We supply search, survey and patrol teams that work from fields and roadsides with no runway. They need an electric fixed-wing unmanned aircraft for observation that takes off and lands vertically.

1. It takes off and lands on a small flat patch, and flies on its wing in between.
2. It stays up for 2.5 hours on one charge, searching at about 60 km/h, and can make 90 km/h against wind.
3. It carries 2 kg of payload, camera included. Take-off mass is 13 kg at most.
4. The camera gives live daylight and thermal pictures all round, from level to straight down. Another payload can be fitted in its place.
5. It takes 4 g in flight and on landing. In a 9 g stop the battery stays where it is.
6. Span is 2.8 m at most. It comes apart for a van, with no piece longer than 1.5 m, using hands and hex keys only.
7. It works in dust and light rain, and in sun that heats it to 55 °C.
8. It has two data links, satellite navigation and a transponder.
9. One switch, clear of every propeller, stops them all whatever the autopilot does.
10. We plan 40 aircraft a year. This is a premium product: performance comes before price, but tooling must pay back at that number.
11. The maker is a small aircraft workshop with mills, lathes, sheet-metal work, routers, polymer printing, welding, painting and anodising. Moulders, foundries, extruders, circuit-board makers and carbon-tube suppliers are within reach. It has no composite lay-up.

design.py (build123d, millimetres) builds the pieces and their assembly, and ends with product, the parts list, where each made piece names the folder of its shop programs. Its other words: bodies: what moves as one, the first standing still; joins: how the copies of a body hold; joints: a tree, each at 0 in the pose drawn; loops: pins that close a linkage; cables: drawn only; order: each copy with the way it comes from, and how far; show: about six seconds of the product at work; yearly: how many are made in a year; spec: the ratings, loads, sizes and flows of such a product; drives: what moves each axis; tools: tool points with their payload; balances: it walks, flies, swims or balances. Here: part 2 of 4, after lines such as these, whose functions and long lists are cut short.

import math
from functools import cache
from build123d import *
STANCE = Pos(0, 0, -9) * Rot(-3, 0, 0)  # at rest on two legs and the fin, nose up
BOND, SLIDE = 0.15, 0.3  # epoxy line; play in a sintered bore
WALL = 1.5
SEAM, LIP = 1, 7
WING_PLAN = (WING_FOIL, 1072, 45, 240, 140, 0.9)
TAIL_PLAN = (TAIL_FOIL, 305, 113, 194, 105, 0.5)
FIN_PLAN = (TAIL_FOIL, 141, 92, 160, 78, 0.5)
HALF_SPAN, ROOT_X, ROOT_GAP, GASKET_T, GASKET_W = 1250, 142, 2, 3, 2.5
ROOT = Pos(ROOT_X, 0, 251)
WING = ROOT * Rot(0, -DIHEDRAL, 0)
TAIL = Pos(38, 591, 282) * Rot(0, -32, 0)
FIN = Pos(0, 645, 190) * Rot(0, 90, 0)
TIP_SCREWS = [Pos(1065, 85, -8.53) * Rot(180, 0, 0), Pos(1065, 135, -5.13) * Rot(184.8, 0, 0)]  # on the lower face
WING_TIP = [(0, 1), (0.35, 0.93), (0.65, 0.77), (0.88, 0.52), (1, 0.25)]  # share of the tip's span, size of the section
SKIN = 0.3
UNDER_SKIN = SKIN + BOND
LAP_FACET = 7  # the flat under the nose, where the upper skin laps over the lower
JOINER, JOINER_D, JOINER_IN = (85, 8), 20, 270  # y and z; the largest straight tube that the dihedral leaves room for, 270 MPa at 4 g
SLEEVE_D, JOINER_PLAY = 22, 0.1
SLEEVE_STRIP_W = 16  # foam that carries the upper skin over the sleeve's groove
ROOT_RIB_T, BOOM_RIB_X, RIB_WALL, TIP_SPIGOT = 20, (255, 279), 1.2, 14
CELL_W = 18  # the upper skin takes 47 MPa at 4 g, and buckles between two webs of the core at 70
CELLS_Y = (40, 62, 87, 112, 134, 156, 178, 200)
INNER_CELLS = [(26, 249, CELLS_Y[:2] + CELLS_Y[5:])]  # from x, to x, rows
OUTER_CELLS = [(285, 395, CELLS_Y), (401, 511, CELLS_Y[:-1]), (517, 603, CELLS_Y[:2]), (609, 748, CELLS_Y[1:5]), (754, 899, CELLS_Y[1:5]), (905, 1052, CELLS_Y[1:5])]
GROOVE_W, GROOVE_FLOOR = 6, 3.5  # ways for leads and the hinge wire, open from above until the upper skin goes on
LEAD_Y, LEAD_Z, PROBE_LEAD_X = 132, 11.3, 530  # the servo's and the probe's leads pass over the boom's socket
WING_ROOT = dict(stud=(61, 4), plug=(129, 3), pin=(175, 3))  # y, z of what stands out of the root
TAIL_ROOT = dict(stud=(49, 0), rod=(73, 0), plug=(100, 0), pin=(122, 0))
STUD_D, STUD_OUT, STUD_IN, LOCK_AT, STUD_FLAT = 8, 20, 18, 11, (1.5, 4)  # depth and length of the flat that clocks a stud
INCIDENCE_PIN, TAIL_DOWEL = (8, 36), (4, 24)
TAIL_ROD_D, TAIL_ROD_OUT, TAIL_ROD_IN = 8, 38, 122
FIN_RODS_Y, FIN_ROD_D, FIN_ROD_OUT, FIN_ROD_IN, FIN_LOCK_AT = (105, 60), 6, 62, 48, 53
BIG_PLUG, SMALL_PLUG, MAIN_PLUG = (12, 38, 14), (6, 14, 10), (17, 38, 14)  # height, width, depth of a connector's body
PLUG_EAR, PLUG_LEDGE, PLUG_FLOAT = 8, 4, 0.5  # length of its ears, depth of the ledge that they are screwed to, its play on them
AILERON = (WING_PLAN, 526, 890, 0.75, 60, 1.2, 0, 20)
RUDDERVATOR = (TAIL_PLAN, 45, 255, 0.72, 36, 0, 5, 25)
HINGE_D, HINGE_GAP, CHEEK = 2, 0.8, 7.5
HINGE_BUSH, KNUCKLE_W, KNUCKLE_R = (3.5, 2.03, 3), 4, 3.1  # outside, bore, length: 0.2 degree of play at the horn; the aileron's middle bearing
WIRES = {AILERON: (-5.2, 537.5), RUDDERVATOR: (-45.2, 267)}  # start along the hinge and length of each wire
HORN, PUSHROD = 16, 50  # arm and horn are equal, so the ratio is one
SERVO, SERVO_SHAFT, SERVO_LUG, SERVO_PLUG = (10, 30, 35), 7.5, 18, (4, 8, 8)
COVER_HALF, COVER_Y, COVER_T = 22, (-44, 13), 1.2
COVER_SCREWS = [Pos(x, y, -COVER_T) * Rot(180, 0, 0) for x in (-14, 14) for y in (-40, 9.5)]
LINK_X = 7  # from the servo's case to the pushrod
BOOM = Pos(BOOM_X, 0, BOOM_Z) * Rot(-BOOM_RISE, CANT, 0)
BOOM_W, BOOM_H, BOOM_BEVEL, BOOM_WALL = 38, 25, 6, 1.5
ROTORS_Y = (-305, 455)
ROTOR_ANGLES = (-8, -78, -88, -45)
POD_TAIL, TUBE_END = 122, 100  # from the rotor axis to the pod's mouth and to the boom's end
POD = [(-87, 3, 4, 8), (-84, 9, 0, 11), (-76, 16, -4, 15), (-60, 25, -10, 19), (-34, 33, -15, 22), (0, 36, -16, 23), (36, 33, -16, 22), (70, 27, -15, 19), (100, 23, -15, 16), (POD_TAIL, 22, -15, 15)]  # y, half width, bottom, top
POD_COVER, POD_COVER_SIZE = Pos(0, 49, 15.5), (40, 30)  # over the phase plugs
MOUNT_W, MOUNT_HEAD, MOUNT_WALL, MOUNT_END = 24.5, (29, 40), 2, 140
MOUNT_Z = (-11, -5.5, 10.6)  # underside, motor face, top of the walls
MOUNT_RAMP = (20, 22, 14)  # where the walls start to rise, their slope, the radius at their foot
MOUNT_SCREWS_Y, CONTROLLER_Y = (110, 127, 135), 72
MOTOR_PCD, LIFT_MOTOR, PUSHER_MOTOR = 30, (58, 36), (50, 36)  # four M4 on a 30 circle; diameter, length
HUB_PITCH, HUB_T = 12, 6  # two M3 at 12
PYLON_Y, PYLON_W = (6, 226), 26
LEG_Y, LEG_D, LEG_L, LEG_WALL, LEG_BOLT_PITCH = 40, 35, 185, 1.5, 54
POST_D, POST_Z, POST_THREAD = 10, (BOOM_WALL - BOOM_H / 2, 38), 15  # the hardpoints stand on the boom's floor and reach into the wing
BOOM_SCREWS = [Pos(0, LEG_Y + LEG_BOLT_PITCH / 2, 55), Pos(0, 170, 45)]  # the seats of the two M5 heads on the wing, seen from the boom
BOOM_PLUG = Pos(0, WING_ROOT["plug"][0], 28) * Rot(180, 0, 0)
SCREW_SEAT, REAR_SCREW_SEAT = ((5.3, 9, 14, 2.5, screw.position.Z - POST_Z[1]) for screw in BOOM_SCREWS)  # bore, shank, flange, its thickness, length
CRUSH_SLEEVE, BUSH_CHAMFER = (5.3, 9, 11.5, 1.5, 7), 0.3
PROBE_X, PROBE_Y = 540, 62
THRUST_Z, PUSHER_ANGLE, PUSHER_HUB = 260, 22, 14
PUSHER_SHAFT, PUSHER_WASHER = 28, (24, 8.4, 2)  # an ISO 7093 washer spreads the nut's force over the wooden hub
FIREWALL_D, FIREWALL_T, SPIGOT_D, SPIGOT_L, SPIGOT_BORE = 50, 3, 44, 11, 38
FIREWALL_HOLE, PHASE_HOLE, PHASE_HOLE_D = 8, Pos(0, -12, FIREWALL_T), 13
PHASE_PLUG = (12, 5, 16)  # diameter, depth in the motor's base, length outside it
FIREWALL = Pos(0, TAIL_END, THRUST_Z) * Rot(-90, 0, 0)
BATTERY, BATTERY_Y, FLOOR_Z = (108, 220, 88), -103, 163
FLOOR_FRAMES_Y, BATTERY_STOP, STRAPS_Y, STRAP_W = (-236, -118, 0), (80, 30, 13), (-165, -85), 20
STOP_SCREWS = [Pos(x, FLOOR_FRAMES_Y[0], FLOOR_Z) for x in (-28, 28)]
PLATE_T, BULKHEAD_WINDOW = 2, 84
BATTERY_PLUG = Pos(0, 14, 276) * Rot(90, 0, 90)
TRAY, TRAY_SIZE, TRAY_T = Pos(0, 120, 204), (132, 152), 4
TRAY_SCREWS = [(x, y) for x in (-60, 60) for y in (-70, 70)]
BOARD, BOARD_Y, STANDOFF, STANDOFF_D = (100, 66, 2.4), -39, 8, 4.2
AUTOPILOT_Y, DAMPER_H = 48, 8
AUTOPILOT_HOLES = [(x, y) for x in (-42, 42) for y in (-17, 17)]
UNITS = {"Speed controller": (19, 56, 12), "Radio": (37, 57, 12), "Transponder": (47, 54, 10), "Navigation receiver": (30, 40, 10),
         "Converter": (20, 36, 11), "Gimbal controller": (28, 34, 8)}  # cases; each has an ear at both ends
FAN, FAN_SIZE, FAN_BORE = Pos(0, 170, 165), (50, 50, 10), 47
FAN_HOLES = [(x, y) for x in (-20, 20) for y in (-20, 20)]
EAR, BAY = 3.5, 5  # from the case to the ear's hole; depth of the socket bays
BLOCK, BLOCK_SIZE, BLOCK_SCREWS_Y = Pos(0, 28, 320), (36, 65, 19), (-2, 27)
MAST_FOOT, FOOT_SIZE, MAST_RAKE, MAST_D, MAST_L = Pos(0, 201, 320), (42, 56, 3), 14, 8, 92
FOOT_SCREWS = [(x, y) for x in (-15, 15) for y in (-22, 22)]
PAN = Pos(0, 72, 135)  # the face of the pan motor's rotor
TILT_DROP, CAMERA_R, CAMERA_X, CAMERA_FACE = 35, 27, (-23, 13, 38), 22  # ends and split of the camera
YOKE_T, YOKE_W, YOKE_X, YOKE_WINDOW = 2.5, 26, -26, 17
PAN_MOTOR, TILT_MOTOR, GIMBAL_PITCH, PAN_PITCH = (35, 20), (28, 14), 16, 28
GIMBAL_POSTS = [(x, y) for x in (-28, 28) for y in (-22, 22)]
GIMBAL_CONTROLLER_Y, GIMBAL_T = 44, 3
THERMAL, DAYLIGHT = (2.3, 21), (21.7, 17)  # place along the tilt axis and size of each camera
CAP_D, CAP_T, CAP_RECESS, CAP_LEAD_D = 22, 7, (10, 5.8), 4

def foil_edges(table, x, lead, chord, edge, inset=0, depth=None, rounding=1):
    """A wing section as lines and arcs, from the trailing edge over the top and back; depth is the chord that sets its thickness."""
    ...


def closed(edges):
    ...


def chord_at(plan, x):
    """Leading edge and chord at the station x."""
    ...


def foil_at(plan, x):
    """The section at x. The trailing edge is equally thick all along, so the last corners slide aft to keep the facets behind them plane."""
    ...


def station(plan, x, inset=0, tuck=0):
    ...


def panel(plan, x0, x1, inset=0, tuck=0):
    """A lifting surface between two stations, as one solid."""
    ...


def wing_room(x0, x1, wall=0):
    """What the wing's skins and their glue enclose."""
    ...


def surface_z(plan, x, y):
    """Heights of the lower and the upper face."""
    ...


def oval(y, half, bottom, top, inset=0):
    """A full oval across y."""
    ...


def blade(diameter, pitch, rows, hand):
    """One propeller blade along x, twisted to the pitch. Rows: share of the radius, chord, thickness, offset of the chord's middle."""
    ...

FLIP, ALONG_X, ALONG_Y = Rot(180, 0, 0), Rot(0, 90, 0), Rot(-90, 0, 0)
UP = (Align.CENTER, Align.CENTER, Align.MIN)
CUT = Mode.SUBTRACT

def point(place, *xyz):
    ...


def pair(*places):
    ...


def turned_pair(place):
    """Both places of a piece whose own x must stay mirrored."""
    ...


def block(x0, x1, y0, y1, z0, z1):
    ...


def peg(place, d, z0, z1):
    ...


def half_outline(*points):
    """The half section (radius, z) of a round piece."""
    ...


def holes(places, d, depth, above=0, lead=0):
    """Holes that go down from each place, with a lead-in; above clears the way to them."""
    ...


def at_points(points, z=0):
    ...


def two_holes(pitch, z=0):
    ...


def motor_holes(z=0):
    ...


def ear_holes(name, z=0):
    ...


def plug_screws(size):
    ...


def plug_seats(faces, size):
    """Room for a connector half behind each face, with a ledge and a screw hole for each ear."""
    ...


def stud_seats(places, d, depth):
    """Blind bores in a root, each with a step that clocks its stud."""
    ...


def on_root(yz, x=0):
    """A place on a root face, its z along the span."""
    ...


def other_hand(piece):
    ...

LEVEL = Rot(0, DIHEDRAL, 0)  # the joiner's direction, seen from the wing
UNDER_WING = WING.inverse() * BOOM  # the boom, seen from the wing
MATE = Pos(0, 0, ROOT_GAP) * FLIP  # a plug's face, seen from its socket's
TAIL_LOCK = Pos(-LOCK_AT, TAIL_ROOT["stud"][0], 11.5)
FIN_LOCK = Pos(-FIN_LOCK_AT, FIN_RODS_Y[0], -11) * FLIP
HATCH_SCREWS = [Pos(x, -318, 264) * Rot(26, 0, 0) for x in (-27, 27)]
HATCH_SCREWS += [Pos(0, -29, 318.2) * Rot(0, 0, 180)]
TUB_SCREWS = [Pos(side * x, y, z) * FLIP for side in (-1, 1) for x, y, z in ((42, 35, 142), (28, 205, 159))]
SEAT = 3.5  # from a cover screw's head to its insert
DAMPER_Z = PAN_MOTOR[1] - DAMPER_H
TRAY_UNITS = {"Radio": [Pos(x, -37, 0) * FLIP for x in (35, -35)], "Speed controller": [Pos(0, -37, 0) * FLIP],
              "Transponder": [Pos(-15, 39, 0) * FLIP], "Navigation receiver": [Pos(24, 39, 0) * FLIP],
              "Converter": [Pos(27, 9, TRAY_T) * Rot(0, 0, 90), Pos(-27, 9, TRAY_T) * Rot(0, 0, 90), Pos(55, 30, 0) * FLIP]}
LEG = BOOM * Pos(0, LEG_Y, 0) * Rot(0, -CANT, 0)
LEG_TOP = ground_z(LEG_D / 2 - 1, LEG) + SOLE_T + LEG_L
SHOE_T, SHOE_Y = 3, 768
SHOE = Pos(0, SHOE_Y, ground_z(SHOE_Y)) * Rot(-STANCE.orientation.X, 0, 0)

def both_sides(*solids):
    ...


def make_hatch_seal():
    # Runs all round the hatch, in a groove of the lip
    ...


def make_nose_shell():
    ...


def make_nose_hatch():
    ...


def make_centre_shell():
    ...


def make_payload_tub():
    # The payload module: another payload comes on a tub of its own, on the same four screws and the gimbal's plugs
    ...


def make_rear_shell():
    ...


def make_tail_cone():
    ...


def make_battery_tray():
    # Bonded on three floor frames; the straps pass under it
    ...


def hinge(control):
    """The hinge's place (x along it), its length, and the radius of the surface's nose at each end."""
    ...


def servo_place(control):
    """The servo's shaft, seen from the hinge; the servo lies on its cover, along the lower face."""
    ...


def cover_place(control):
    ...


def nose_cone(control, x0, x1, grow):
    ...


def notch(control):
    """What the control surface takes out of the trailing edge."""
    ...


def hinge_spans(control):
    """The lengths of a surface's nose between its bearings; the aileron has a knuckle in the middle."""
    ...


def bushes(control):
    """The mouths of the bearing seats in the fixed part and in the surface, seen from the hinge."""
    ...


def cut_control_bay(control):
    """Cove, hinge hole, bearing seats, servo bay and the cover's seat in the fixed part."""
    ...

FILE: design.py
def control_surface(control):
    """A hollow surface with a round nose and its horn, built about the hinge."""
    plan, x0, x1, _, along = control[:5]
    place, length, r0, _ = hinge(control)
    outer, inner = (place.inverse() * panel(plan, x0 - 20, x1 + 20, inset) for inset in (0, 1))
    spans = hinge_spans(control)
    slots = [(a[1], b[0]) for a, b in zip(spans, spans[1:])]
    start, end = spans[0][0], spans[-1][1]
    with BuildPart() as part:
        add(outer & block(start, end, 0, 99, -30, 30))
        add(nose_cone(control, start, end, 0))
        with BuildSketch(Plane.YZ.offset(along + LINK_X - 5.5)):
            Polygon((1.5, 0), (1.5, -r0 - 1), (-3.2, 1.4 - HORN), (2, -2.8 - HORN), (20, -2), (20, 0), align=None)
            with Locations((0, -HORN)):
                Circle(3.6)
                Circle(1.1, mode=CUT)
        extrude(amount=3)
        add(inner & block(-1, length + 1, 3, 99, -30, 30).cut(block(along - 2, along + 8, 9, 99, -30, 30), *(block(a - 2, b + 2, 0, KNUCKLE_R + 2, -30, 30) for a, b in slots)), mode=CUT)
        for a, b in slots:
            add(block(a, b, -30, KNUCKLE_R + 0.6, -30, 30), mode=CUT)
        holes([Pos(length, 0, 0) * ALONG_X], HINGE_D + 0.6, length)
        holes(bushes(control)[1], HINGE_BUSH[0] + 0.2, HINGE_BUSH[2], lead=0.3)
        for a, b in spans:
            add([nose_cone(control, a + 6, b - 6, -1.1), inner & block(a + 7, b - 7, 1.2, 5, -30, 30)], mode=CUT)
    return part.part


@cache
def make_left_aileron():
    return control_surface(AILERON)


def make_right_aileron():
    return other_hand(make_left_aileron())


@cache
def make_left_ruddervator():
    return control_surface(RUDDERVATOR)


def make_right_ruddervator():
    return other_hand(make_left_ruddervator())


SERVO_SCREWS = [Pos(x, -10, SERVO[0] / 2 + 0.75) for x in (-SERVO_LUG, SERVO_LUG)]


def make_servo_cover():
    with BuildPart() as part:
        with BuildSketch():
            with Locations((0, sum(COVER_Y) / 2)):
                RectangleRounded(2 * COVER_HALF, COVER_Y[1] - COVER_Y[0], 1.5)
            with Locations((0, 3.25)):
                Rectangle(32, 3.5, mode=CUT)
        extrude(amount=-COVER_T)
        add([peg(place, 5.6, -6, -1.5) for place in SERVO_SCREWS])
        holes(SERVO_SCREWS, 1.7, 8)
        holes(COVER_SCREWS, 2.4, 2)
    return part.part


# ---------------------------------------------------------------- wing

def skin_openings():
    """What the laser cuts out of the wing's skins."""
    x, y = BIG_PLUG[0] / 2 + 1, BIG_PLUG[1] / 2 + PLUG_EAR + 1
    return [notch(AILERON), cover_place(AILERON) * block(-COVER_HALF - 0.4, COVER_HALF + 0.4, COVER_Y[0] - 0.4, COVER_Y[1] + 0.4, -5, 3), UNDER_WING * BOOM_PLUG * block(-x, x, -y, y, -4, 9)]


def skin_holes(upper, probe):
    """Place and diameter of each hole that is drilled once the skin is bent."""
    def on_skin(place):
        for _ in range(2):
            place *= Pos(0, 0, surface_z(WING_PLAN, place.position.X, place.position.Y)[upper] - place.position.Z)
        return place if upper else place * FLIP

    booms = [(on_skin(UNDER_WING * screw), (SCREW_SEAT[2] if upper else POST_D + 1) + 1) for screw in BOOM_SCREWS]
    return booms if upper else booms + [(on_skin(Pos(PROBE_X, PROBE_Y, 0)), 10.5)] * probe + [(place, 2.8) for place in TIP_SCREWS]


def skin_line(upper, x, inset):
    """A skin's section. The upper one runs from the trailing edge round the nose; the lower one starts under its lip."""
    return station(WING_PLAN, x, inset)[:2 * LAP_FACET + 1] if upper else station(WING_PLAN, x, inset, UNDER_SKIN)[2 * LAP_FACET:]


def wing_skin(upper, probe=False):
    # The skins carry bending and torsion: a rotor's full thrust twists the wing 0.3 degree at the boom
    def band(x):
        outer, inner = skin_line(upper, x, 0), skin_line(upper, x, SKIN)
        return Face(Wire([*outer, Edge.make_line(outer[-1] @ 1, inner[-1] @ 1), *inner, Edge.make_line(inner[0] @ 0, outer[0] @ 0)]))

    with BuildPart() as part:
        loft([band(0), band(WING_PLAN[1])], ruled=True)
        add(skin_openings() + [peg(place, d, -4, 3) for place, d in skin_holes(upper, probe)], mode=CUT)
    return part.part


def make_left_upper_skin():
    return wing_skin(upper=True)


def make_right_upper_skin():
    return other_hand(wing_skin(upper=True))


def make_left_lower_skin():
    return wing_skin(upper=False, probe=True)


def make_right_lower_skin():
    return other_hand(wing_skin(upper=False))


@cache
def core_place():
    """The plane of the cores' flat underside, on which they are routed and the wing is built."""
    near, far = (skin_line(False, x, UNDER_SKIN)[-1] for x in (0, WING_PLAN[1]))
    aft, start = near % 0, near @ 0
    up = (far @ 0 - start).cross(aft)
    return Plane(start - aft * (start.Y / aft.Y), x_dir=aft.cross(up), z_dir=up).location


def aileron_bay(grow=0):
    """The plan of the aileron's frame, which is let into the outer core."""
    place, _, r0, _ = hinge(AILERON)
    x0, x1 = AILERON[1] - CHEEK, AILERON[2] + CHEEK
    box = point(core_place().inverse() * cover_place(AILERON), COVER_HALF + 3, COVER_Y[1] + 5, 0)
    web = [(x, point(core_place().inverse() * place, x - AILERON[1], -r0 - 2.1, 0).Y) for x in (box.X, x1)]
    plan = Face(Wire.make_polygon([(x0, 260), (x0, box.Y), (box.X, box.Y), *web, (x1, 260)]))
    outline = plan.fillet_2d(8, plan.vertices()).outer_wire()
    return Face(outline.offset_2d(grow) if grow else outline)


def core_layout(outer):
    """A core's plan, its cells (from x, to x, y) and its grooves (from, to, width)."""
    x0, x1 = (BOOM_RIB_X[1], WING_PLAN[1] - TIP_SPIGOT) if outer else (ROOT_RIB_T, BOOM_RIB_X[0])
    ends = [(x, *chord_at(WING_PLAN, x)) for x in (x0 + 2 * BOND, x1 - BOND)]
    plan = Face(Wire.make_polygon([(x, lead) for x, lead, _ in ends] + [(x, lead + chord) for x, lead, chord in ends[::-1]]))
    cells = [(a, b, y) for a, b, rows in (OUTER_CELLS if outer else INNER_CELLS) for y in rows]
    if not outer:
        return plan, cells, [(Vector(x0 - 9, y), Vector(x1 + 9, y), width) for y, width in zip(CELLS_Y[2:5], (SLEEVE_D + 1.5, CELL_W, CELL_W))]
    wire = [point(core_place().inverse() * hinge(AILERON)[0], x - AILERON[1], 0, 0) for x in (AILERON[2] + 4, x1 + 5)]
    runs = [((x0 - 5, CELLS_Y[4]), (AILERON[1], CELLS_Y[4])), ((PROBE_LEAD_X, CELLS_Y[3]), (PROBE_LEAD_X, CELLS_Y[1])), [(p.X, p.Y) for p in wire]]
    return plan.cut(aileron_bay(BOND)).face(), cells, [(Vector(a), Vector(b), GROOVE_W) for a, b in runs]


@cache
def wing_core(outer):
    # A lattice that gives the skins their shape, carries the shear and spaces the ribs; both skins are bonded to its nose and its trailing edge
    plan, cells, grooves = core_layout(outer)
    with BuildPart() as part:
        extrude(Pos(0, 0, -1) * plan, 45, dir=(0, 0, 1))
        add(core_place().inverse() * wing_room(0, WING_PLAN[1]), mode=Mode.INTERSECT)
        with BuildSketch(Plane.XY.offset(-1)):
            for a, b, y in cells:
                with Locations(((a + b) / 2, y)):
                    SlotOverall(b - a, CELL_W)
        with BuildSketch(Plane.XY.offset(GROOVE_FLOOR)):
            for a, b, width in grooves:
                SlotCenterPoint((a + b) / 2, b, width)
        extrude(amount=45, mode=CUT)
    return part.part


def make_left_inner_core():
    return wing_core(False)


def make_right_inner_core():
    return other_hand(wing_core(False))


def make_left_outer_core():
    return wing_core(True)


def make_right_outer_core():
    return other_hand(wing_core(True))


@cache
def make_left_sleeve_strip():
    # Bonded between the joiner's sleeve and the upper skin, which would buckle at 41 MPa over the open groove
    half = SLEEVE_STRIP_W / 2
    with BuildPart() as part:
        add(wing_room(ROOT_RIB_T + BOND, BOOM_RIB_X[0] - BOND) & block(0, BOOM_RIB_X[0], JOINER[0] - half, JOINER[0] + half, JOINER[1], 40))
        add(peg(LEVEL * on_root(JOINER), SLEEVE_D + 2 * BOND, 0, BOOM_RIB_X[1]), mode=CUT)
    return part.part


def make_right_sleeve_strip():
    return other_hand(make_left_sleeve_strip())


@cache
def make_left_root_rib():
    # A box that holds the sleeve, lock stud, incidence pin and plug
    stud, pin, plug, sleeve = (LEVEL * on_root(yz) for yz in (WING_ROOT["stud"], WING_ROOT["pin"], WING_ROOT["plug"], JOINER))
    keep = [peg(stud, 13, 0, 22), peg(pin, 12, 0, 22), peg(sleeve, SLEEVE_D + 5, 0, 22), plug * block(-8, 8, -29, 29, 0, 11), block(0, 22, 215, 250, -30, 30)]
    with BuildPart() as part:
        add(wing_room(0, ROOT_RIB_T))
        add(wing_room(2, ROOT_RIB_T - RIB_WALL, RIB_WALL).cut(*keep), mode=CUT)
        stud_seats([stud], STUD_D, STUD_IN)
        holes([pin * FLIP], INCIDENCE_PIN[0] + 0.2, INCIDENCE_PIN[1] / 2, above=1, lead=0.5)
        holes([sleeve * FLIP], SLEEVE_D + 2 * BOND, 22, above=1)
        plug_seats([plug * FLIP], BIG_PLUG)
        add(plug * block(-6, 6, -18, 18, 15, 22), mode=CUT)  # way for the leads
        holes([on_root((y, 3), ROOT_RIB_T) for y in (35, 192)], 7, 3)  # let the powder out
    return part.part


def make_right_root_rib():
    return other_hand(make_left_root_rib())


@cache
def make_left_boom_rib():
    # A box that takes the sleeve's end, the boom's hardpoints and its socket
    x0, x1 = BOOM_RIB_X
    sleeve, socket = LEVEL * on_root(JOINER, x0), UNDER_WING * BOOM_PLUG
    screws = [UNDER_WING * screw for screw in BOOM_SCREWS]
    keep = [block(x0, x1, screws[0].position.Y, socket.position.Y - 24, -30, 30), *(place * block(-20, 20, -1, 1, -40, 9) for place in screws), *(peg(place, 16.5, -40, 9) for place in screws),
            *(socket * block(-20, 20, y - 5, y + 5, -11, 9) for y in (-24, 24)), block(x0, x1, 205, 250, -30, 30)]
    with BuildPart() as part:
        add(wing_room(x0, x1))
        add(wing_room(x0 + RIB_WALL, x1 - RIB_WALL, RIB_WALL).cut(*keep), mode=CUT)
        holes([sleeve * FLIP], SLEEVE_D + 2 * BOND, JOINER_IN + 0.5 - x0, above=1, lead=0.5)  # its floor stops the joiner
        for place, (_, shank, flange, flange_t, length), play in zip(screws, (SCREW_SEAT, REAR_SCREW_SEAT), (SLIDE, 2 * SLIDE)):
            holes([place], shank + 0.2, length + 1)
            holes([place], flange + 0.2, flange_t, above=6)
            add(peg(place, POST_D + play, -40, 0.3 - length), mode=CUT)
        plug_seats([socket], BIG_PLUG)
        add(socket * block(-16, 0, -17, 17, -13, -3), mode=CUT)  # the socket's leads leave sideways
        holes([on_root(yz, x1) for yz in ((LEAD_Y, LEAD_Z), (40, 2), (186, 2.5))], GROOVE_W, x1 - x0 + 1)  # the last two let the powder out
    return part.part


def make_right_boom_rib():
    return other_hand(make_left_boom_rib())


def flanged_bush(bore, shank, flange, flange_t, length):
    r = shank / 2
    with BuildPart() as part:
        revolve(half_outline((bore / 2, 0), (flange / 2, 0), (flange / 2, -flange_t), (r, -flange_t), (r, BUSH_CHAMFER - length), (r - BUSH_CHAMFER, -length), (bore / 2, -length)))
    return part.part


def make_screw_seat():
    # Its screw clamps it on the hardpoint, metal to metal; only the boom's load reaches the nylon under the flange
    return flanged_bush(*SCREW_SEAT)


def make_rear_screw_seat():
    return flanged_bush(*REAR_SCREW_SEAT)


@cache
def make_left_aileron_frame():
    # The cove, its two cheeks and the servo's box in one
    place, length, r0, _ = hinge(AILERON)
    x0, x1, cover = AILERON[1] - CHEEK, AILERON[2] + CHEEK, cover_place(AILERON)
    outside, inside = (wing_room(x0 - 5, x1 + 5, wall) & core_place() * Pos(0, 0, -1) * Solid.extrude(aileron_bay(-wall), (0, 0, 40)) for wall in (0, 1))
    keep = [place * block(-20, length + 20, -r0 - 2.3, 99, -30, 30), place * block(AILERON[4] + COVER_Y[1], length + 20, -99, 99, -30, 30),
            *(cover * box for box in (block(-40, 30, COVER_Y[0] - 2, 30, -5, 1.2), block(-18, 18, COVER_Y[0], 30, 0, 8)))]
    with BuildPart() as part:
        add(outside)
        add(inside.cut(*keep), mode=CUT)
        cut_control_bay(AILERON)
        holes([on_root((LEAD_Y, 3), x0 + 3)], 10, 5)
        holes([Pos(PROBE_LEAD_X, 100, 3) * ALONG_Y], GROOVE_W, 12)
    return part.part


def make_right_aileron_frame():
    return other_hand(make_left_aileron_frame())


@cache
def make_left_wing_tip():
    _, span, sweep, _, chord, edge = WING_PLAN
    table = foil_at(WING_PLAN, span)
    with BuildPart() as part:
        loft([Face(closed(foil_edges(table, span + out * (HALF_SPAN - ROOT_X - span), sweep + 0.9 * chord * (1 - size), chord * size, edge * (1 + size) / 2, rounding=size))) for out, size in WING_TIP])
        add(Solid.extrude(Face(closed(station(WING_PLAN, span + 0.5, UNDER_SKIN, UNDER_SKIN))), (-TIP_SPIGOT, 0, 0)) & block(0, span + 1, 0, sweep + chord - 4, -30, 30))
        with BuildSketch(Plane.YZ.offset(span - TIP_SPIGOT - 1)):
            with Locations((94, 3.5)):
                SlotOverall(62, 9)
        extrude(amount=28, mode=CUT)
        holes(TIP_SCREWS, 1.7, 8)
    return part.part


def make_right_wing_tip():
    return other_hand(make_left_wing_tip())


PROBE = Pos(PROBE_X, PROBE_Y - 16, -36) * Rot(90, 0, 0)


def make_probe_pylon():
    with BuildPart() as part:
        for z, length, width in ((-4, 62, 18), (-22, 44, 13), (-36, 26, 8)):
            with BuildSketch(Plane((PROBE_X, PROBE_Y + 6, z))):
                SlotOverall(length, width, rotation=90)
        loft()
        with BuildSketch(Plane((PROBE_X, PROBE_Y + 6, -13.5))):
            SlotOverall(66, 28, rotation=90)
        extrude(amount=10)
        add(panel(WING_PLAN, PROBE_X - 20, PROBE_X + 20, -BOND), mode=CUT)
        add([peg(PROBE, 10, -40, 0), peg(Pos(PROBE_X, PROBE_Y, 0), 10, -14, -9)])
        holes([PROBE], 6.2, 20, lead=0.4)
        holes([Pos(PROBE_X, PROBE_Y, 0)], 6, 36)
    return part.part


def hinge_wire(length):
    # Shut in between a blind hole and the wing tip or the tail's gasket; pliers draw it
    with BuildPart() as part:
        Cylinder(HINGE_D / 2, length, align=UP)
    return part.part


AILERON_WIRE, TAIL_WIRE = WIRES[AILERON][1], WIRES[RUDDERVATOR][1]


def make_aileron_hinge_wire():
    return hinge_wire(AILERON_WIRE)


def make_tail_hinge_wire():
    return hinge_wire(TAIL_WIRE)


# ---------------------------------------------------------------- tail

def spar_web(plan, x0, x1, share=0.3):
    """A thin web along the thickest line of a hollow panel."""
    ends = [(x, chord_at(plan, x)[0] + share * chord_at(plan, x)[1]) for x in (x0, x1)]
    return Solid.extrude(Face(Wire.make_polygon([(x, y, z) for (x, y), z in zip(ends + ends[::-1], (-20, -20, 20, 20))])), (0, 1.2, 0))


@cache
def make_left_tail_panel():
    span = TAIL_PLAN[1]
    place, length, r0, _ = hinge(RUDDERVATOR)
    stud, rod, plug, pin = (on_root(TAIL_ROOT[name]) for name in ("stud", "rod", "plug", "pin"))
    keep = [place * block(-6, length + 12, -r0 - HINGE_GAP - 1.3, 99, -30, 30), place * block(-70, 0, -4.8, 4.8, -30, 30), rod * block(-20, 20, -5.2, 5.2, 0, TAIL_ROD_IN + 2),
            stud * block(-20, 20, -6, 6, 0, STUD_IN + 2), pin * block(-20, 20, -4, 4, 0, 14), plug * block(-20, 20, -17, 19, 0, 11), spar_web(TAIL_PLAN, 104, span - 25),
            *(cover_place(RUDDERVATOR) * box for box in (block(-24, 24, COVER_Y[0] - 2, COVER_Y[1] + 2, -5, 1.5), block(-24, 24, -43, -37, 0, 30), block(-24, 24, 6.5, 12.5, 0, 30)))]
    with BuildPart() as part:
        add(panel(TAIL_PLAN, 0, span))
        add(panel(TAIL_PLAN, 2.5, span - 2, 1).cut(*keep), mode=CUT)
        cut_control_bay(RUDDERVATOR)
        for socket, d, depth in ((rod, TAIL_ROD_D, TAIL_ROD_IN), (pin, TAIL_DOWEL[0], TAIL_DOWEL[1] / 2), (on_root((26, 0)), 7, 4), (on_root((152, 0)), 4, 4)):
            holes([socket * FLIP], d + 0.2, depth, lead=0.4)  # the last two let the powder out
        stud_seats([stud], STUD_D, STUD_IN)
        plug_seats([plug * FLIP], SMALL_PLUG)
        holes([place * Pos(WIRES[RUDDERVATOR][0] + 7, 0, 0) * ALONG_X], 7, 10)  # room for pliers
    return part.part


def make_right_tail_panel():
    return other_hand(make_left_tail_panel())


def make_ventral_fin():
    span = FIN_PLAN[1]
    rods = [on_root((y, 0)) for y in FIN_RODS_Y]
    with BuildPart() as part:
        add(panel(FIN_PLAN, 0, span))
        add(FIN.inverse() * SHOE * block(-20, 20, -60, 60, -20, SHOE_T), mode=CUT)
        add(panel(FIN_PLAN, 2.5, span - 14, 1).cut(*(rod * block(-20, 20, -4.5, 4.5, 0, FIN_ROD_IN + 2) for rod in rods), spar_web(FIN_PLAN, 20, span - 30, 0.42)), mode=CUT)
        stud_seats(rods, FIN_ROD_D, FIN_ROD_IN)
        holes([on_root((y, 0)) * FLIP for y in (34, 82)], 6, 4)  # let the powder out
    return part.part


def make_fin_shoe():
    with BuildPart() as part:
        with BuildSketch():
            SlotOverall(60, 6, rotation=90)
        extrude(amount=SHOE_T)
    return part.part


# ---------------------------------------------------------------- booms and legs

BOOM_Y = (ROTORS_Y[0] + TUBE_END, ROTORS_Y[1] - TUBE_END)
PODS = [Pos(0, ROTORS_Y[0], 0), Pos(0, ROTORS_Y[1], 0) * Rot(0, 0, 180)]
BOOM_SLOT = (15, 42, 3)  # round the plug
POSTS_Y = (LEG_Y - LEG_BOLT_PITCH / 2, *(screw.position.Y for screw in BOOM_SCREWS))
POSTS = [Pos(0, y, POST_Z[0]) for y in POSTS_Y]  # the leg's post and the two hardpoints
LEG_BOLTS = [Pos(0, y, -BOOM_H / 2 - CRUSH_SLEEVE[-1]) * FLIP for y in POSTS_Y[:2]]  # ahead of the leg and behind it


def boom_outline(inset=0):
    w, h, bevel = BOOM_W / 2 - inset, BOOM_H / 2 - inset, BOOM_BEVEL - inset * (2 - math.sqrt(2))
    half = [(w - bevel, -h), (w, bevel - h), (w, h - bevel), (w - bevel, h)]
    return half + [(-x, z) for x, z in half[::-1]]


def boom_bar(y0, y1, inset=0):
    return Solid.extrude(Face(Wire.make_polygon([(x, y0, z) for x, z in boom_outline(inset)])), (0, y1 - y0, 0))


def make_boom_tube():
    # Stock carbon tube; a rotor's full thrust bends it 1 mm
    with BuildPart() as part:
        add(boom_bar(*BOOM_Y))
        add(boom_bar(*BOOM_Y, BOOM_WALL), mode=CUT)
        with BuildSketch(Plane((0, BOOM_PLUG.position.Y, 0))):
            RectangleRounded(*BOOM_SLOT)
        extrude(amount=BOOM_H, mode=CUT)
        holes([Pos(0, y, BOOM_H) for y in POSTS_Y], POST_D + 0.2, BOOM_H)
        holes(POSTS, 5.3, BOOM_H)
        holes([pod * Pos(0, y, 0) for pod in PODS for y in MOUNT_SCREWS_Y], 3.4, BOOM_H)
    return part.part


HARDPOINT_L, LEG_POST_L = POST_Z[1] - POST_Z[0], BOOM_H - BOOM_WALL - 0.2


def post(length):
    """Bonded through the boom's top and bolted to its floor; M5 at both ends."""
    r, tapped = POST_D / 2, [(2.5, length - POST_THREAD), (2.1, length - POST_THREAD), (2.1, POST_THREAD), (2.5, POST_THREAD)] * (length > 2 * POST_THREAD)
    with BuildPart() as part:
        revolve(half_outline((2.5, 0), (r - 0.6, 0), (r, 0.6), (r, length - 0.6), (r - 0.6, length), (2.5, length), *tapped))
    return part.part


def make_hardpoint():
    # Pilots the boom into the wing before the plug meets, and takes a side load on the foot in bending: 240 MPa at 100 N
    return post(HARDPOINT_L)


def make_leg_post():
    return post(LEG_POST_L)


MOUNT_TAPS = sorted([*MOUNT_SCREWS_Y, *(CONTROLLER_Y + ear.position.Y for ear in ear_holes("Speed controller"))])


def make_motor_mount():
    # A channel that plugs into the boom, carries the motor and cools its controller; its walls run out under the motor without a step
    under, face, high = MOUNT_Z
    foot, slope, radius = MOUNT_RAMP
    width, length = MOUNT_HEAD
    with BuildPart() as part:
        with BuildSketch(Plane.XY.offset(under)) as plan:
            half = [(width / 2, -length / 2), (width / 2, length / 2 - 2), (MOUNT_W / 2, length / 2 + 8), (MOUNT_W / 2, MOUNT_END - 1), (MOUNT_W / 2 - 0.6, MOUNT_END)]
            Polygon(*half, *((-x, y) for x, y in half[::-1]), align=None)
            fillet(plan.vertices().group_by(Axis.Y)[0], 6)
        extrude(amount=high - under)
        with BuildSketch(Plane.YZ) as side:
            Polygon((-length, face), (foot, face), (foot + (high - face) / math.tan(math.radians(slope)), high), (-length, high), align=None)
            fillet(side.vertices().sort_by_distance((foot, face, 0))[0], radius)
        extrude(amount=width, both=True, mode=CUT)
        add(block(MOUNT_WALL - MOUNT_W / 2, MOUNT_W / 2 - MOUNT_WALL, 0, MOUNT_END, face, 20), mode=CUT)
        holes(motor_holes(face), 4.3, face - under)
        holes([Pos(0, 0, face)], 10, face - under)
        holes([Pos(0, y, face) for y in MOUNT_TAPS], 3, face - under)
    return part.part


POD_SCREW = Pos(0, MOUNT_SCREWS_Y[0], -14.6) * FLIP
POD_COVER_SCREWS = [POD_COVER * Pos(x, 0, 2) for x in (-16, 16)]


def pod_room():
    """The hollow of a pod, less the two ledges that its cover is screwed to."""
    room = Solid.make_loft([oval(y + 2 * (y < -80), *row, 1.3) for y, *row in POD[1:]]) & block(-50, 50, -99, TUBE_END - 2, -30, 30)
    return room.cut(*both_sides(POD_COVER * block(12.5, 40, -4, 4, -6, 20)))


def pod_opening(inset=0):
    face = Face.make_rect(*(size - 2 * inset for size in POD_COVER_SIZE))
    return POD_COVER * Solid.extrude(face.fillet_2d(5 - inset, face.vertices()), (0, 0, 20))


def make_motor_pod():
    with BuildPart() as part:
        loft([Face(oval(*row)) for row in POD])
        with BuildSketch(Plane.XZ.offset(-POD_TAIL - 0.5)):  # the collar
            RectangleRounded(46, 32, 11)
        extrude(amount=9)
        with BuildSketch(Plane.XZ.offset(6.5 - POD_TAIL)):  # its seam
            RectangleRounded(50, 36, 11)
            RectangleRounded(45.2, 31.2, 10.6, mode=CUT)
        extrude(amount=SEAM, mode=CUT)
        add([pod_room(), pod_opening()], mode=CUT)
        add(boom_bar(TUBE_END - 3, POD_TAIL + 1, -0.25).translate((0, 0, 0.25)), mode=CUT)
        holes([Pos()], LIFT_MOTOR[0] + 4, 0, above=30)
        holes(motor_holes(), 8.5, 20)  # drains, and the way to the motor's screws
        holes([POD_SCREW], 3.4, 3)
        holes([POD_SCREW], 6.2, 0, above=3)
        holes(POD_COVER_SCREWS, 1.7, 9)
    return part.part


def make_pod_cover():
    with BuildPart() as part:
        loft([Face(oval(*row)) for row in POD])
        add(pod_opening(SLIDE), mode=Mode.INTERSECT)
        add(pod_room(), mode=CUT)
        holes(POD_COVER_SCREWS, 2.4, 3)
        holes(POD_COVER_SCREWS, 4.8, 0, above=6)
    return part.part


@cache
def make_left_pylon():
    # Bonded on the boom round its hardpoints, and bedded against the wing while the glue sets
    wing = UNDER_WING.inverse()
    with BuildPart() as part:
        with BuildSketch(Plane.XY.offset(BOOM_H / 2 + BOND)):
            with Locations((0, sum(PYLON_Y) / 2)):
                SlotOverall(PYLON_Y[1] - PYLON_Y[0], PYLON_W, rotation=90)
            for y, length in ((40, 36), (87, 22), (198, 38)):
                with Locations((0, y)):
                    RectangleRounded(PYLON_W - 7, length, 4, mode=CUT)
        extrude(amount=20.5)
        add([wing * panel(WING_PLAN, BOOM_RIB_X[0] - 20, BOOM_RIB_X[1] + 20, -0.03), Pos(0, PYLON_Y[0], 22) * Rot(20, 0, 0) * block(-20, 20, -5, 30, 0, 20)], mode=CUT)
        holes([Pos(0, y, BOOM_H / 2) * FLIP for y in POSTS_Y[1:]], POST_D + 2 * BOND, 30, lead=0.7)
        plug_seats([BOOM_PLUG * MATE], BIG_PLUG)
    return part.part


def make_right_pylon():
    return other_hand(make_left_pylon())


def make_crush_sleeve():
    """Carries a leg bolt's clamping force through the socket's nylon."""
    return flanged_bush(*CRUSH_SLEEVE)


def make_leg_socket():
    boom = LEG.inverse() * BOOM
    bolts, (_, shank, flange, flange_t, length) = [boom * place for place in LEG_BOLTS], CRUSH_SLEEVE
    with BuildPart() as part:
        revolve(half_outline((0, -62), (20.2, -62), (21, -61), (21, -13), (0, -13)))
        with BuildSketch(Plane.YZ) as cheek:
            Polygon((-12, -28), (12, -28), (30, -12), (26, 4), (-26, 4), (-30, -12), align=None)
            fillet(cheek.vertices(), 6)
        saddle = extrude(amount=22.5, both=True, mode=Mode.PRIVATE)
        with BuildSketch(Plane.XZ):
            with Locations((0, 2)):
                RectangleRounded(44, 60, 14)
        add(saddle & extrude(amount=40, both=True, mode=Mode.PRIVATE))
        with BuildSketch(boom * Pos(0, LEG_Y, -BOOM_H / 2 - length)):  # lugs for the bolts
            SlotCenterToCenter(LEG_BOLT_PITCH, 18, rotation=90)
        extrude(amount=length + 1)
        add(boom * Pos(0, 0, 0.1) * boom_bar(-40, 80, -0.1), mode=CUT)
        holes([Pos(0, 0, -62) * FLIP], LEG_D + 2 * BOND, 62 + LEG_TOP, lead=0.8)
        holes(bolts, shank + 0.2, length + 1)
        holes(bolts, flange + 0.4, flange_t, above=12)
    return part.part


HUB_HOLES = [(-HUB_PITCH / 2, 0), (HUB_PITCH / 2, 0)]


def make_propeller_plate():
    with BuildPart() as part:
        with BuildSketch():
            Circle(11)
            Circle(2, mode=CUT)
            with Locations(HUB_HOLES):
                Circle(1.6, mode=CUT)
        extrude(amount=PLATE_T)
    return part.part


# ---------------------------------------------------------------- gimbal

GIMBAL_CONTROLLER = Pos(0, GIMBAL_CONTROLLER_Y, GIMBAL_T) * Rot(0, 0, 90)
GIMBAL_TAPS = [tuple((GIMBAL_CONTROLLER * ear).position)[:2] for ear in ear_holes("Gimbal controller")]

def make_gimbal_plate():
    with BuildPart() as part:
        with BuildSketch():
            with Locations((0, 16)):
                RectangleRounded(68, 88, 6)
            for points, d in (([(0, 0)], 8), (GIMBAL_POSTS, 3.4), (two_holes(PAN_PITCH), 2.7), (GIMBAL_TAPS, 3), ([(-23, 0), (23, 0), (0, GIMBAL_CONTROLLER_Y)], 14)):
                with Locations(points):
                    Circle(d / 2, mode=CUT)
        extrude(amount=GIMBAL_T)
    return part.part


TILT_FACE = Pos(YOKE_X, 0, -TILT_DROP) * ALONG_X  # where the tilt motor stands on the yoke
GROMMETS, GROMMET_D = [Pos(), TILT_FACE, Pos(YOKE_X, 0, -YOKE_WINDOW) * ALONG_X], 8


def make_gimbal_yoke():
    outside, r = YOKE_X - YOKE_T, YOKE_W / 2
    with BuildPart() as part:
        with BuildSketch(Plane.XZ) as side:
            Polygon((r, 0), (outside, 0), (outside, -TILT_DROP - r), (YOKE_X, -TILT_DROP - r), (YOKE_X, -YOKE_T), (r, -YOKE_T), align=None)
            fillet(side.vertices().sort_by_distance((YOKE_X, -YOKE_T, 0))[0], YOKE_T)
            fillet(side.vertices().sort_by_distance((outside, 0, 0))[0], 2 * YOKE_T)
        extrude(amount=r, both=True)
        fillet(part.edges().filter_by(Axis.Z).group_by(Axis.X)[-1] + part.edges().filter_by(Axis.X).group_by(Axis.Z)[0], r - 1)
        for face in (Pos(), TILT_FACE):
            holes([face * place for place in two_holes(GIMBAL_PITCH)], 2.7, 3)
        holes(GROMMETS, GROMMET_D, 3)
    return part.part


CAP_LEAD = Pos(CAP_D / 2, 0, CAP_T / 2) * ALONG_X


def make_hub_cap():
    """Covers the camera's lead where it turns into the tilt motor's hollow shaft."""
    with BuildPart() as part:
        Cylinder(CAP_D / 2, CAP_T, align=UP)
        holes([FLIP], *CAP_RECESS)
        holes(two_holes(GIMBAL_PITCH, CAP_T), 2.7, CAP_T)
        holes([CAP_LEAD], CAP_LEAD_D, 8)
    return part.part


CAMERA_SCREWS = [Pos(CAMERA_X[1] + 2, 0, z) * ALONG_X for z in (-19, 19)]
TILT_ROTOR_X = YOKE_X + TILT_MOTOR[1]


@cache
def camera_housing():
    """The whole housing about the tilt axis, with its windows turned aft as it is stowed."""
    x0, split, x1 = CAMERA_X

    def drum(inset):
        face = half_outline((0, x0 + inset), (CAMERA_R - inset, x0 + inset), (CAMERA_R - inset, x1 - inset), (0, x1 - inset))
        for end, radius in ((-1, 22), (0, 4)):
            face = face.fillet_2d(radius - inset, [face.vertices().group_by(Axis.X)[-1].sort_by(Axis.Z)[end]])
        return (ALONG_X * Solid.revolve(face, 360, Axis.Z)).cut(block(-50, 50, CAMERA_FACE - 1.6 * inset, 50, -50, 50))

    keep = [peg(ALONG_X, TILT_MOTOR[0] + 5, x0, TILT_ROTOR_X + 2), *(peg(place, 7.5, -9, 30) for place in CAMERA_SCREWS), block(split - 1.5, split + 1.5, -30, 30, -30, 30),
            *(block(x - size / 2 - 3.3, x + size / 2 + 1.2, -15.5, 30, -size / 2 - 1.3, size / 2 + 1.3) for x, size in (THERMAL, DAYLIGHT))]
    with BuildPart() as part:
        add(drum(0))
        add(drum(WALL).cut(*keep), mode=CUT)
        add([block(split - 3.5, split + 2, -23, -17, -9, 9), block(split - 10, split + 10, -20, -13, -3, 3)], mode=CUT)  # way for the lead between the cameras
        add(peg(ALONG_X, TILT_MOTOR[0] + 2, x0 - 1, TILT_ROTOR_X), mode=CUT)
        for (x, size), start in ((THERMAL, TILT_ROTOR_X + 2), (DAYLIGHT, split)):
            add(block(start, max(split, x + size / 2 + 0.1), -14.1, CAMERA_FACE - 2.5, -size / 2 - 0.1, size / 2 + 0.1), mode=CUT)
            holes([Pos(x, CAMERA_FACE, 0) * ALONG_Y], 11, 4)
            holes([Pos(x, CAMERA_FACE, 0) * ALONG_Y], 14.3, 1)
        wall = Pos(TILT_ROTOR_X + 2, 0, 0) * ALONG_X
        holes([wall], 6, 3)
        holes([wall * place for place in two_holes(GIMBAL_PITCH)], 2.7, 3)
        holes(CAMERA_SCREWS, 1.7, 8)
        holes(CAMERA_SCREWS, 2.4, 2)
        holes(CAMERA_SCREWS, 5, 0, above=30)
        holes([Pos(1, -CAMERA_R, -2) * Rot(90, 0, 0)], 4, 3, above=1)  # breather
        add(Rot(40, 0, 0) * block(-7, -3, -30, 0.7 - CAMERA_R, -5, 5), mode=CUT)  # index flat
    return part.part


def make_camera_drum():
    with BuildPart() as part:
        add(camera_housing())
        split(bisect_by=Plane.YZ.offset(CAMERA_X[1]), keep=Keep.BOTTOM)
    return part.part


def make_camera_dome():
    with BuildPart() as part:
        add(camera_housing())
        split(bisect_by=Plane.YZ.offset(CAMERA_X[1]), keep=Keep.TOP)
    return part.part


# ---------------------------------------------------------------- bought parts

def round_part(*points):
    with BuildPart() as part:
        revolve(half_outline(*points))
    return part.part


def make_tube(d, bore, length):
    return round_part((bore / 2, 0), (d / 2, 0), (d / 2, length), (bore / 2, length))


def make_screw(kind, d, length):
    r = d / 2
    if kind == "TAPPING":
        head, key, outline = 1.8, 1.3, [(0.2, -length), (r, 1.8 - length), (r, 0), (2.1, 0), (2.1, 1.1), (1.4, 1.8)]
    else:
        across_head, head, key = {"ISO7380": {2.5: (4.7, 1.4, 1.5), 3: (5.7, 1.65, 2), 4: (7.6, 2.2, 2.5), 5: (9.5, 2.75, 3)},
                                  "ISO4762": {2: (3.8, 2, 1.5), 3: (5.5, 3, 2.5), 4: (7, 4, 3), 5: (8.5, 5, 4)}}[kind][d]
        crown = ((1, 0.15), (0.91, 0.4), (0.55, 1)) if kind == "ISO7380" else ((1, 0.9), (0.9, 1))
        outline = [(0.77 * r, -length), (r, 0.12 * d - length), (r, 0), (across_head / 2, 0), *((u * across_head / 2, v * head) for u, v in crown)]
    with BuildPart() as part:
        revolve(half_outline((0, -length), *outline, (0, head)))
        with BuildSketch(Plane.XY.offset(head)):
            RegularPolygon(key / 2, 6, major_radius=False)
        extrude(amount=-0.55 * head, mode=CUT)
    return part.part


def make_nut(d, flats, height, collar=0):
    with BuildPart() as part:
        with BuildSketch():
            RegularPolygon(flats / 2, 6, major_radius=False)
        extrude(amount=height)
        if collar:
            Cylinder(0.44 * flats, height + collar, align=UP)
        Hole(d / 2)
    return part.part


def make_insert(d, length):
    return round_part((d / 2, 0), (d / 2 + 0.5, 0), (d / 2 + 0.5, -length), (d / 2, -length))


def make_o_ring(bore, cord):
    with BuildPart() as part:
        Torus((bore + cord) / 2, cord / 2)
    return part.part


def make_dowel(d, length):
    return round_part((0, 0), (0.4 * d, 0), (d / 2, 0.1 * d), (d / 2, length - 0.1 * d), (0.4 * d, length), (0, length))


def make_stator(d, length, socket=False):
    """Base, bearing tube and wound core of an outrunner."""
    with BuildPart() as part:
        revolve(half_outline((5, 0), (20, 0), (d / 2 - 3, 4), (d / 2 - 3, 6), (9, 6), (9, length - 9), (3.03, length - 9), (3.03, 4), (5, 4)))
        with BuildSketch(Plane.XY.offset(9)):
            Circle(d / 2 - 14)
            Circle(8, mode=CUT)
            with PolarLocations(d / 2 - 10, 12):
                RectangleRounded(11, d / 10, 1)
        extrude(amount=length - 19)
        holes([place * FLIP for place in motor_holes()], 4, 6)
        if socket:
            holes([PHASE_HOLE * Pos(0, 0, -FIREWALL_T) * FLIP], *PHASE_PLUG[:2], lead=0.4)
    return part.part


def make_phase_plug():
    d, inside, outside = PHASE_PLUG
    return round_part((0, -outside), (d / 2, -outside), (d / 2, inside - 0.5), (d / 2 - 0.5, inside), (0, inside))


def make_rotor(d, length, pusher=False):
    """The vented bell with its magnets, shaft and retaining collar."""
    r = d / 2
    nose = [(4, length), (4, length + PUSHER_SHAFT), (0, length + PUSHER_SHAFT)] if pusher else [(2, length), (2, length + 5), (0, length + 5)]
    with BuildPart() as part:
        revolve(half_outline((0, 2), (4.5, 2), (4.5, 3.95), (3, 3.95), (3, length - 8.95), (9, length - 8.95), (12, length - 6), (r - 3.5, length - 7), (r - 3.5, 7), (r, 7),
                             (r, length - 6), (r - 3, length - 3), (12, length - 2), (11, length), *nose))
        with BuildSketch(Plane.XY.offset(length)):
            with PolarLocations((r + 9) / 2, 8):
                Circle((r - 16) / 2 - 0.5)
        extrude(amount=-8, mode=CUT)
        if not pusher:
            holes(at_points(HUB_HOLES, length), 3, 7.5)
    return part.part


def make_propeller(diameter, pitch, rows, hand, hub, bore):
    with BuildPart() as part:
        Cylinder(14, hub, align=UP)
        one = Pos(0, 0, hub / 2) * blade(diameter, pitch, rows, hand)
        add([one, Rot(0, 0, 180) * one])
        Hole(bore / 2 + 0.03)
        if bore < 8:
            holes(at_points(HUB_HOLES, hub), 3.2, hub)
    return part.part


def make_unit(name):
    """A case with two ears, cooling grooves and an open bay for sockets at each end."""
    width, length, height = UNITS[name]
    with BuildPart() as part:
        with BuildSketch():
            RectangleRounded(width, length, 2)
        extrude(amount=height)
        with BuildSketch():
            SlotOverall(length + 4 * EAR, 8, rotation=90)
        extrude(amount=2)
        holes(ear_holes(name, 2), 3.2, 2)
        with Locations((0, 0, height)), GridLocations(4, 0, int(width / 4) - 1, 1):
            Box(1.6, length - 14, 2, mode=CUT)
        with Locations((0, 0, height)), GridLocations(0, length, 1, 2):
            Box(width - 5, 2 * BAY, 2 * BAY, mode=CUT)
    return part.part


def make_autopilot():
    with BuildPart() as part:
        with BuildSketch():
            RectangleRounded(94, 44, 4)
        extrude(amount=2)
        Box(72, 44, 14, align=UP)
        Box(38, 38, 30, align=UP)
        chamfer(part.edges().group_by(Axis.Z)[-1], 2)
        with Locations((0, 0, 14)), GridLocations(56, 13, 2, 3):
            Box(5, 10, 6, mode=CUT)
        holes(at_points(AUTOPILOT_HOLES, 2), 3.2, 2)
    return part.part


def make_battery():
    with BuildPart() as part:
        Box(*BATTERY, align=UP)
        fillet(part.edges(), 5)
        with BuildSketch(Plane.XZ.offset(BATTERY_Y - sum(STRAPS_Y) / 2)), Locations((0, BATTERY[2])):  # lifting loop
            RectangleRounded(76, 44, 16)
            RectangleRounded(73, 41, 14.5, mode=CUT)
        extrude(amount=STRAP_W / 2, both=True)
    return part.part


def make_fan():
    with BuildPart() as part:
        with BuildSketch():
            RectangleRounded(*FAN_SIZE[:2], 4)
            Circle(FAN_BORE / 2, mode=CUT)
            Circle(12)
            with Locations(FAN_HOLES):
                Circle(1.7, mode=CUT)
        extrude(amount=FAN_SIZE[2])
        with PolarLocations(0, 2, angular_range=180):
            Box(FAN_BORE + 1, 3, 1.5, align=UP)
        with PolarLocations(17, 7), Locations(Pos(0, 0, 6) * Rot(35, 0, 0)):
            Box(11.5, 9, 0.8)
    return part.part


def make_battery_strap():
    width, height = BATTERY[0], BATTERY[2] + PLATE_T
    with BuildPart() as part:
        with BuildSketch(Plane.XZ):
            with Locations((0, height / 2)):
                RectangleRounded(width + 2.4, height + 2.4, 1.2)
                Rectangle(width, height, mode=CUT)
            with Locations((20, height + 2.5)):
                RectangleRounded(24, 4, 1)  # buckle
        extrude(amount=STRAP_W / 2, both=True)
    return part.part


def make_connector(size, plug, ears=True, angled=False):
    """A keyed connector half with lead-ins. A socket's face is at z = 0; its plug's body stands the root gap above it. An angled one takes its leads in its flank."""
    height, width, depth = size
    face = MATE if plug else Pos()
    with BuildPart() as part:
        add(face * block(-height / 2, height / 2, -width / 2, width / 2, -depth, 0))
        with BuildSketch(Plane.XY.offset(ROOT_GAP)):
            RectangleRounded(height - 2.4 - 0.4 * plug, width - 3 - 0.4 * plug, 1)
        extrude(amount=-ROOT_GAP - 6, mode=Mode.ADD if plug else CUT)
        ends = part.faces().sort_by(Axis.Z)
        chamfer((ends[0].outer_wire() if plug else ends[-1].inner_wires()[0]).edges(), 0.6)
        key = 0.5 + 0.2 * plug
        add(block(-key, key, width / 2 - 3 - key, width / 2 - 1, -6, ROOT_GAP if plug else -1), mode=CUT if plug else Mode.ADD)
        if ears:
            add(face * block(-height / 2, height / 2, -width / 2 - PLUG_EAR, width / 2 + PLUG_EAR, -PLUG_LEDGE, 2 - PLUG_LEDGE).cut(block(-height, height, -width / 2, width / 2, -depth, 0)))
            holes([face * screw for screw in plug_screws(size)], 2.4, 3)
        if angled:
            add(block(-height, 1 - height / 2, 2 - width / 2, width / 2 - 2, 1 - depth, -6.5), mode=CUT)
    return part.part


def make_servo_plug():
    with BuildPart() as part:
        Box(*SERVO_PLUG)
        chamfer(part.edges().group_by(Axis.Z)[-1], 0.4)
    return part.part


SERVO_SOCKET = Pos(0, SERVO_SHAFT, -SERVO[2])


def make_servo_case():
    thick, width, length = SERVO
    with BuildPart() as part:
        add(block(-thick / 2, thick / 2, SERVO_SHAFT - width / 2, SERVO_SHAFT + width / 2, -length, 0))
        chamfer(part.edges().filter_by(Axis.Z), 0.8)
        with BuildSketch(Plane.YZ):
            with Locations((SERVO_SHAFT, -10)):
                SlotOverall(2 * SERVO_LUG + 6, 6)
                with GridLocations(2 * SERVO_LUG, 0, 2, 1):
                    Circle(1.15, mode=CUT)
        extrude(amount=0.75, both=True)
        holes([Pos()], 5.06, 6)
        with Locations(SERVO_SOCKET):
            Box(*SERVO_PLUG, mode=CUT)
    return part.part


def make_servo_output():
    with BuildPart() as part:
        add(peg(Pos(), 5, -6, 2))
        with BuildSketch(Plane.XY.offset(2)):
            Circle(4)
            with Locations((0, -HORN / 2)):
                SlotCenterToCenter(HORN, 5.5, rotation=90)
            with Locations((0, -HORN)):
                Circle(1.05, mode=CUT)
        extrude(amount=2.5)
    return part.part


def make_link_socket():
    with BuildPart() as part:
        Cylinder(3.75, 3)
        add(peg(ALONG_Y, 4.5, 3.2, 15))
        Sphere(2.43, mode=CUT)
        holes([Pos(0, 15, 0) * ALONG_Y], 2.5, 10)
    return part.part


def make_link_ball():
    with BuildPart() as part:
        Sphere(2.4)
        Cylinder(1.6, 5)
        Hole(1.02)
    return part.part


def make_damper():
    """A gel bobbin with an M3 stud below and an M3 hole above."""
    return round_part((0, -3), (1.5, -3), (1.5, 0), (4, 0), (4, 1.5), (3.2, 4), (4, 6.5), (4, DAMPER_H), (1.5, DAMPER_H), (1.5, 3.5), (0, 3.5))


def make_gimbal_stator(d, length, pitch):
    with BuildPart() as part:
        revolve(half_outline((5.5, 0), (d / 2, 0), (d / 2, 5), (d / 2 - 2.5, 5), (d / 2 - 2.5, length - 4.55), (4.03, length - 4.55), (4.03, 2), (5.5, 2)))
        holes([place * FLIP for place in two_holes(pitch)], 2.5, 4)
    return part.part


def make_gimbal_rotor(d, length):
    with BuildPart() as part:
        revolve(half_outline((3, 0.5), (5, 0.5), (5, 1.95), (4, 1.95), (4, length - 4.5), (d / 2 - 2, length - 4.5), (d / 2 - 2, 5.5), (d / 2, 5.5), (d / 2, length), (3, length)))
        holes(two_holes(GIMBAL_PITCH, length), 2.5, 4)
    return part.part


def make_camera(size):
    with BuildPart() as part:
        add(block(-size / 2, size / 2, -14, 8, -size / 2, size / 2))
        add(peg(ALONG_Y, 14, 8, CAMERA_FACE - 2.7))
        holes([Pos(0, CAMERA_FACE - 2.7, 0) * ALONG_Y], 10, 1)
    return part.part


def make_antenna():
    """A rod antenna on an SMA plug (1/4-36)."""
    return round_part((3.175, 0), (5.5, 0), (5.5, 9), (4.8, 10), (4.8, 52), (6.3, 53), (6.3, 78), (3.2, 83), (3.2, 91), (2, 92), (0, 92), (0, 7), (3.175, 7))


def make_navigation_antenna():
    with BuildPart() as part:
        Cylinder(33, 7, align=UP)
        fillet(part.edges().filter_by(GeomType.CIRCLE), 1.5)
        holes([Rot(0, 0, 90) * place * FLIP for place in two_holes(23)], 3, 5)
    return part.part


# ---------------------------------------------------------------- where everything sits

def put(piece, places):
    return [STANCE * place * piece for place in places]


def each(places, *offsets):
    return [place * offset for place in places for offset in offsets]


def lift(z):
    return Pos(0, 0, z)


def linkage(control):
    """Places of a control surface, its servo's case and output, and the two ends of its pushrod, on the left side."""
    place = (WING if control is AILERON else TAIL) * hinge(control)[0]
    droop, shaft = Rot(-control[6], 0, 0), Pos(servo_place(control).position)
    ends = [point(shaft * droop, LINK_X, 0, -HORN), point(droop, control[4] + LINK_X, 0, -HORN)]
    links = [place * Plane(a, x_dir=(b - a).cross(Vector(1, 0, 0)), z_dir=(1, 0, 0)).location for a, b in (ends, ends[::-1])]
    return dict(hinge=place, surface=place * droop, case=place * servo_place(control) * ALONG_X, output=place * shaft * droop * ALONG_X * Rot(0, 0, 90), links=links,
                cover=(WING if control is AILERON else TAIL) * cover_place(control))


WING_LINK, TAIL_LINK = linkage(AILERON), linkage(RUDDERVATOR)
COVERS, SERVOS, OUTPUTS, HINGES = (pair(WING_LINK[key], TAIL_LINK[key]) for key in ("cover", "case", "output", "hinge"))
LINKS = pair(*WING_LINK["links"], *TAIL_LINK["links"])
MOUNTS = pair(*each([BOOM], *PODS))
LIFT_MOTORS = each(MOUNTS, lift(MOUNT_Z[1]))
LIFT_ROTORS = [place * Rot(0, 0, angle) for place, angle in zip(LIFT_MOTORS, ROTOR_ANGLES)]
HUBS = each(LIFT_ROTORS, lift(LIFT_MOTOR[1]))
PUSHER = FIREWALL * lift(FIREWALL_T)
PUSHER_PROPELLER = PUSHER * lift(PUSHER_MOTOR[1]) * Rot(0, 0, 90 - PUSHER_ANGLE)
GIMBAL_PLATE = PAN * lift(PAN_MOTOR[1])
UNIT_PLACES = {name: each([TRAY], *places) for name, places in TRAY_UNITS.items()} | {"Gimbal controller": [GIMBAL_PLATE * GIMBAL_CONTROLLER]}
LIFT_CONTROLLERS = each(LIFT_MOTORS, Pos(0, CONTROLLER_Y, 0))
POWER_BOARD, AUTOPILOT = TRAY * Pos(0, BOARD_Y, STANDOFF), TRAY * Pos(0, AUTOPILOT_Y, TRAY_T + DAMPER_H)
DAMPERS = each([AUTOPILOT], *at_points(AUTOPILOT_HOLES, -DAMPER_H)) + each([PAN], *at_points(GIMBAL_POSTS, DAMPER_Z))
WING_CONNECTORS = pair(ROOT * on_root(WING_ROOT["plug"], -ROOT_GAP))
BOOM_CONNECTORS = turned_pair(BOOM * BOOM_PLUG)
TAIL_CONNECTORS = pair(TAIL * on_root(TAIL_ROOT["plug"], -ROOT_GAP))
PLUG_FACES = [(place * half, size) for places, size in ((WING_CONNECTORS + BOOM_CONNECTORS, BIG_PLUG), (TAIL_CONNECTORS, SMALL_PLUG)) for half in (Pos(), MATE) for place in places]
PLUG_FACES.append((BATTERY_PLUG, MAIN_PLUG))
FIXED_BUSHES, MOVING_BUSHES = (pair(*each([WING_LINK["hinge"]], *wing), *each([TAIL_LINK["hinge"]], *tail)) for wing, tail in zip(bushes(AILERON), bushes(RUDDERVATOR)))
CORES = pair(WING * core_place())
LEGS = turned_pair(LEG)
HUB_CAP = PAN * TILT_FACE * lift(-YOKE_T) * Rot(0, 180, 0)
BLOCK_SCREWS = [BLOCK * Pos(0, y, 0) for y in BLOCK_SCREWS_Y]
MAST_SCREWS = each([MAST_FOOT], *at_points(FOOT_SCREWS))
TRAY_FIXINGS = [TRAY * place * FLIP for place in at_points(TRAY_SCREWS)]
M3_INSERTS = {"Nose shell-1": each(HATCH_SCREWS[:2], lift(-SEAT)) + STOP_SCREWS,
              "Centre shell-1": BLOCK_SCREWS + MAST_SCREWS + each(HATCH_SCREWS[2:] + TUB_SCREWS, lift(-SEAT)) + each(TRAY_FIXINGS, lift(-TRAY_T)),
              "Payload tub-1": DAMPERS[4:] + each([FAN], *at_points(FAN_HOLES))}
TIP_FIXINGS = pair(*each([WING], *TIP_SCREWS))
TAIL_LOCKS = [*pair(TAIL * TAIL_LOCK), FIN * FIN_LOCK]

if __name__ == "__main__":
    assembly = Compound(children=[
        STANCE * make_centre_shell(),  # Centre shell-1
        STANCE * make_nose_shell(),  # Nose shell-1
        STANCE * make_rear_shell(),  # Rear shell-1
        STANCE * make_tail_cone(),  # Tail cone-1
        STANCE * make_nose_hatch(),  # Nose hatch-1
        STANCE * make_hatch_seal(),  # Hatch seal-1
        STANCE * make_payload_tub(),  # Payload tub-1
        *put(make_insert(3, 4), sum(M3_INSERTS.values(), [])),  # Shell insert
        *put(make_screw("ISO7380", 3, 8), HATCH_SCREWS + TUB_SCREWS),  # Cover screw
        *put(make_battery_tray(), [lift(FLOOR_Z)]),  # Battery tray
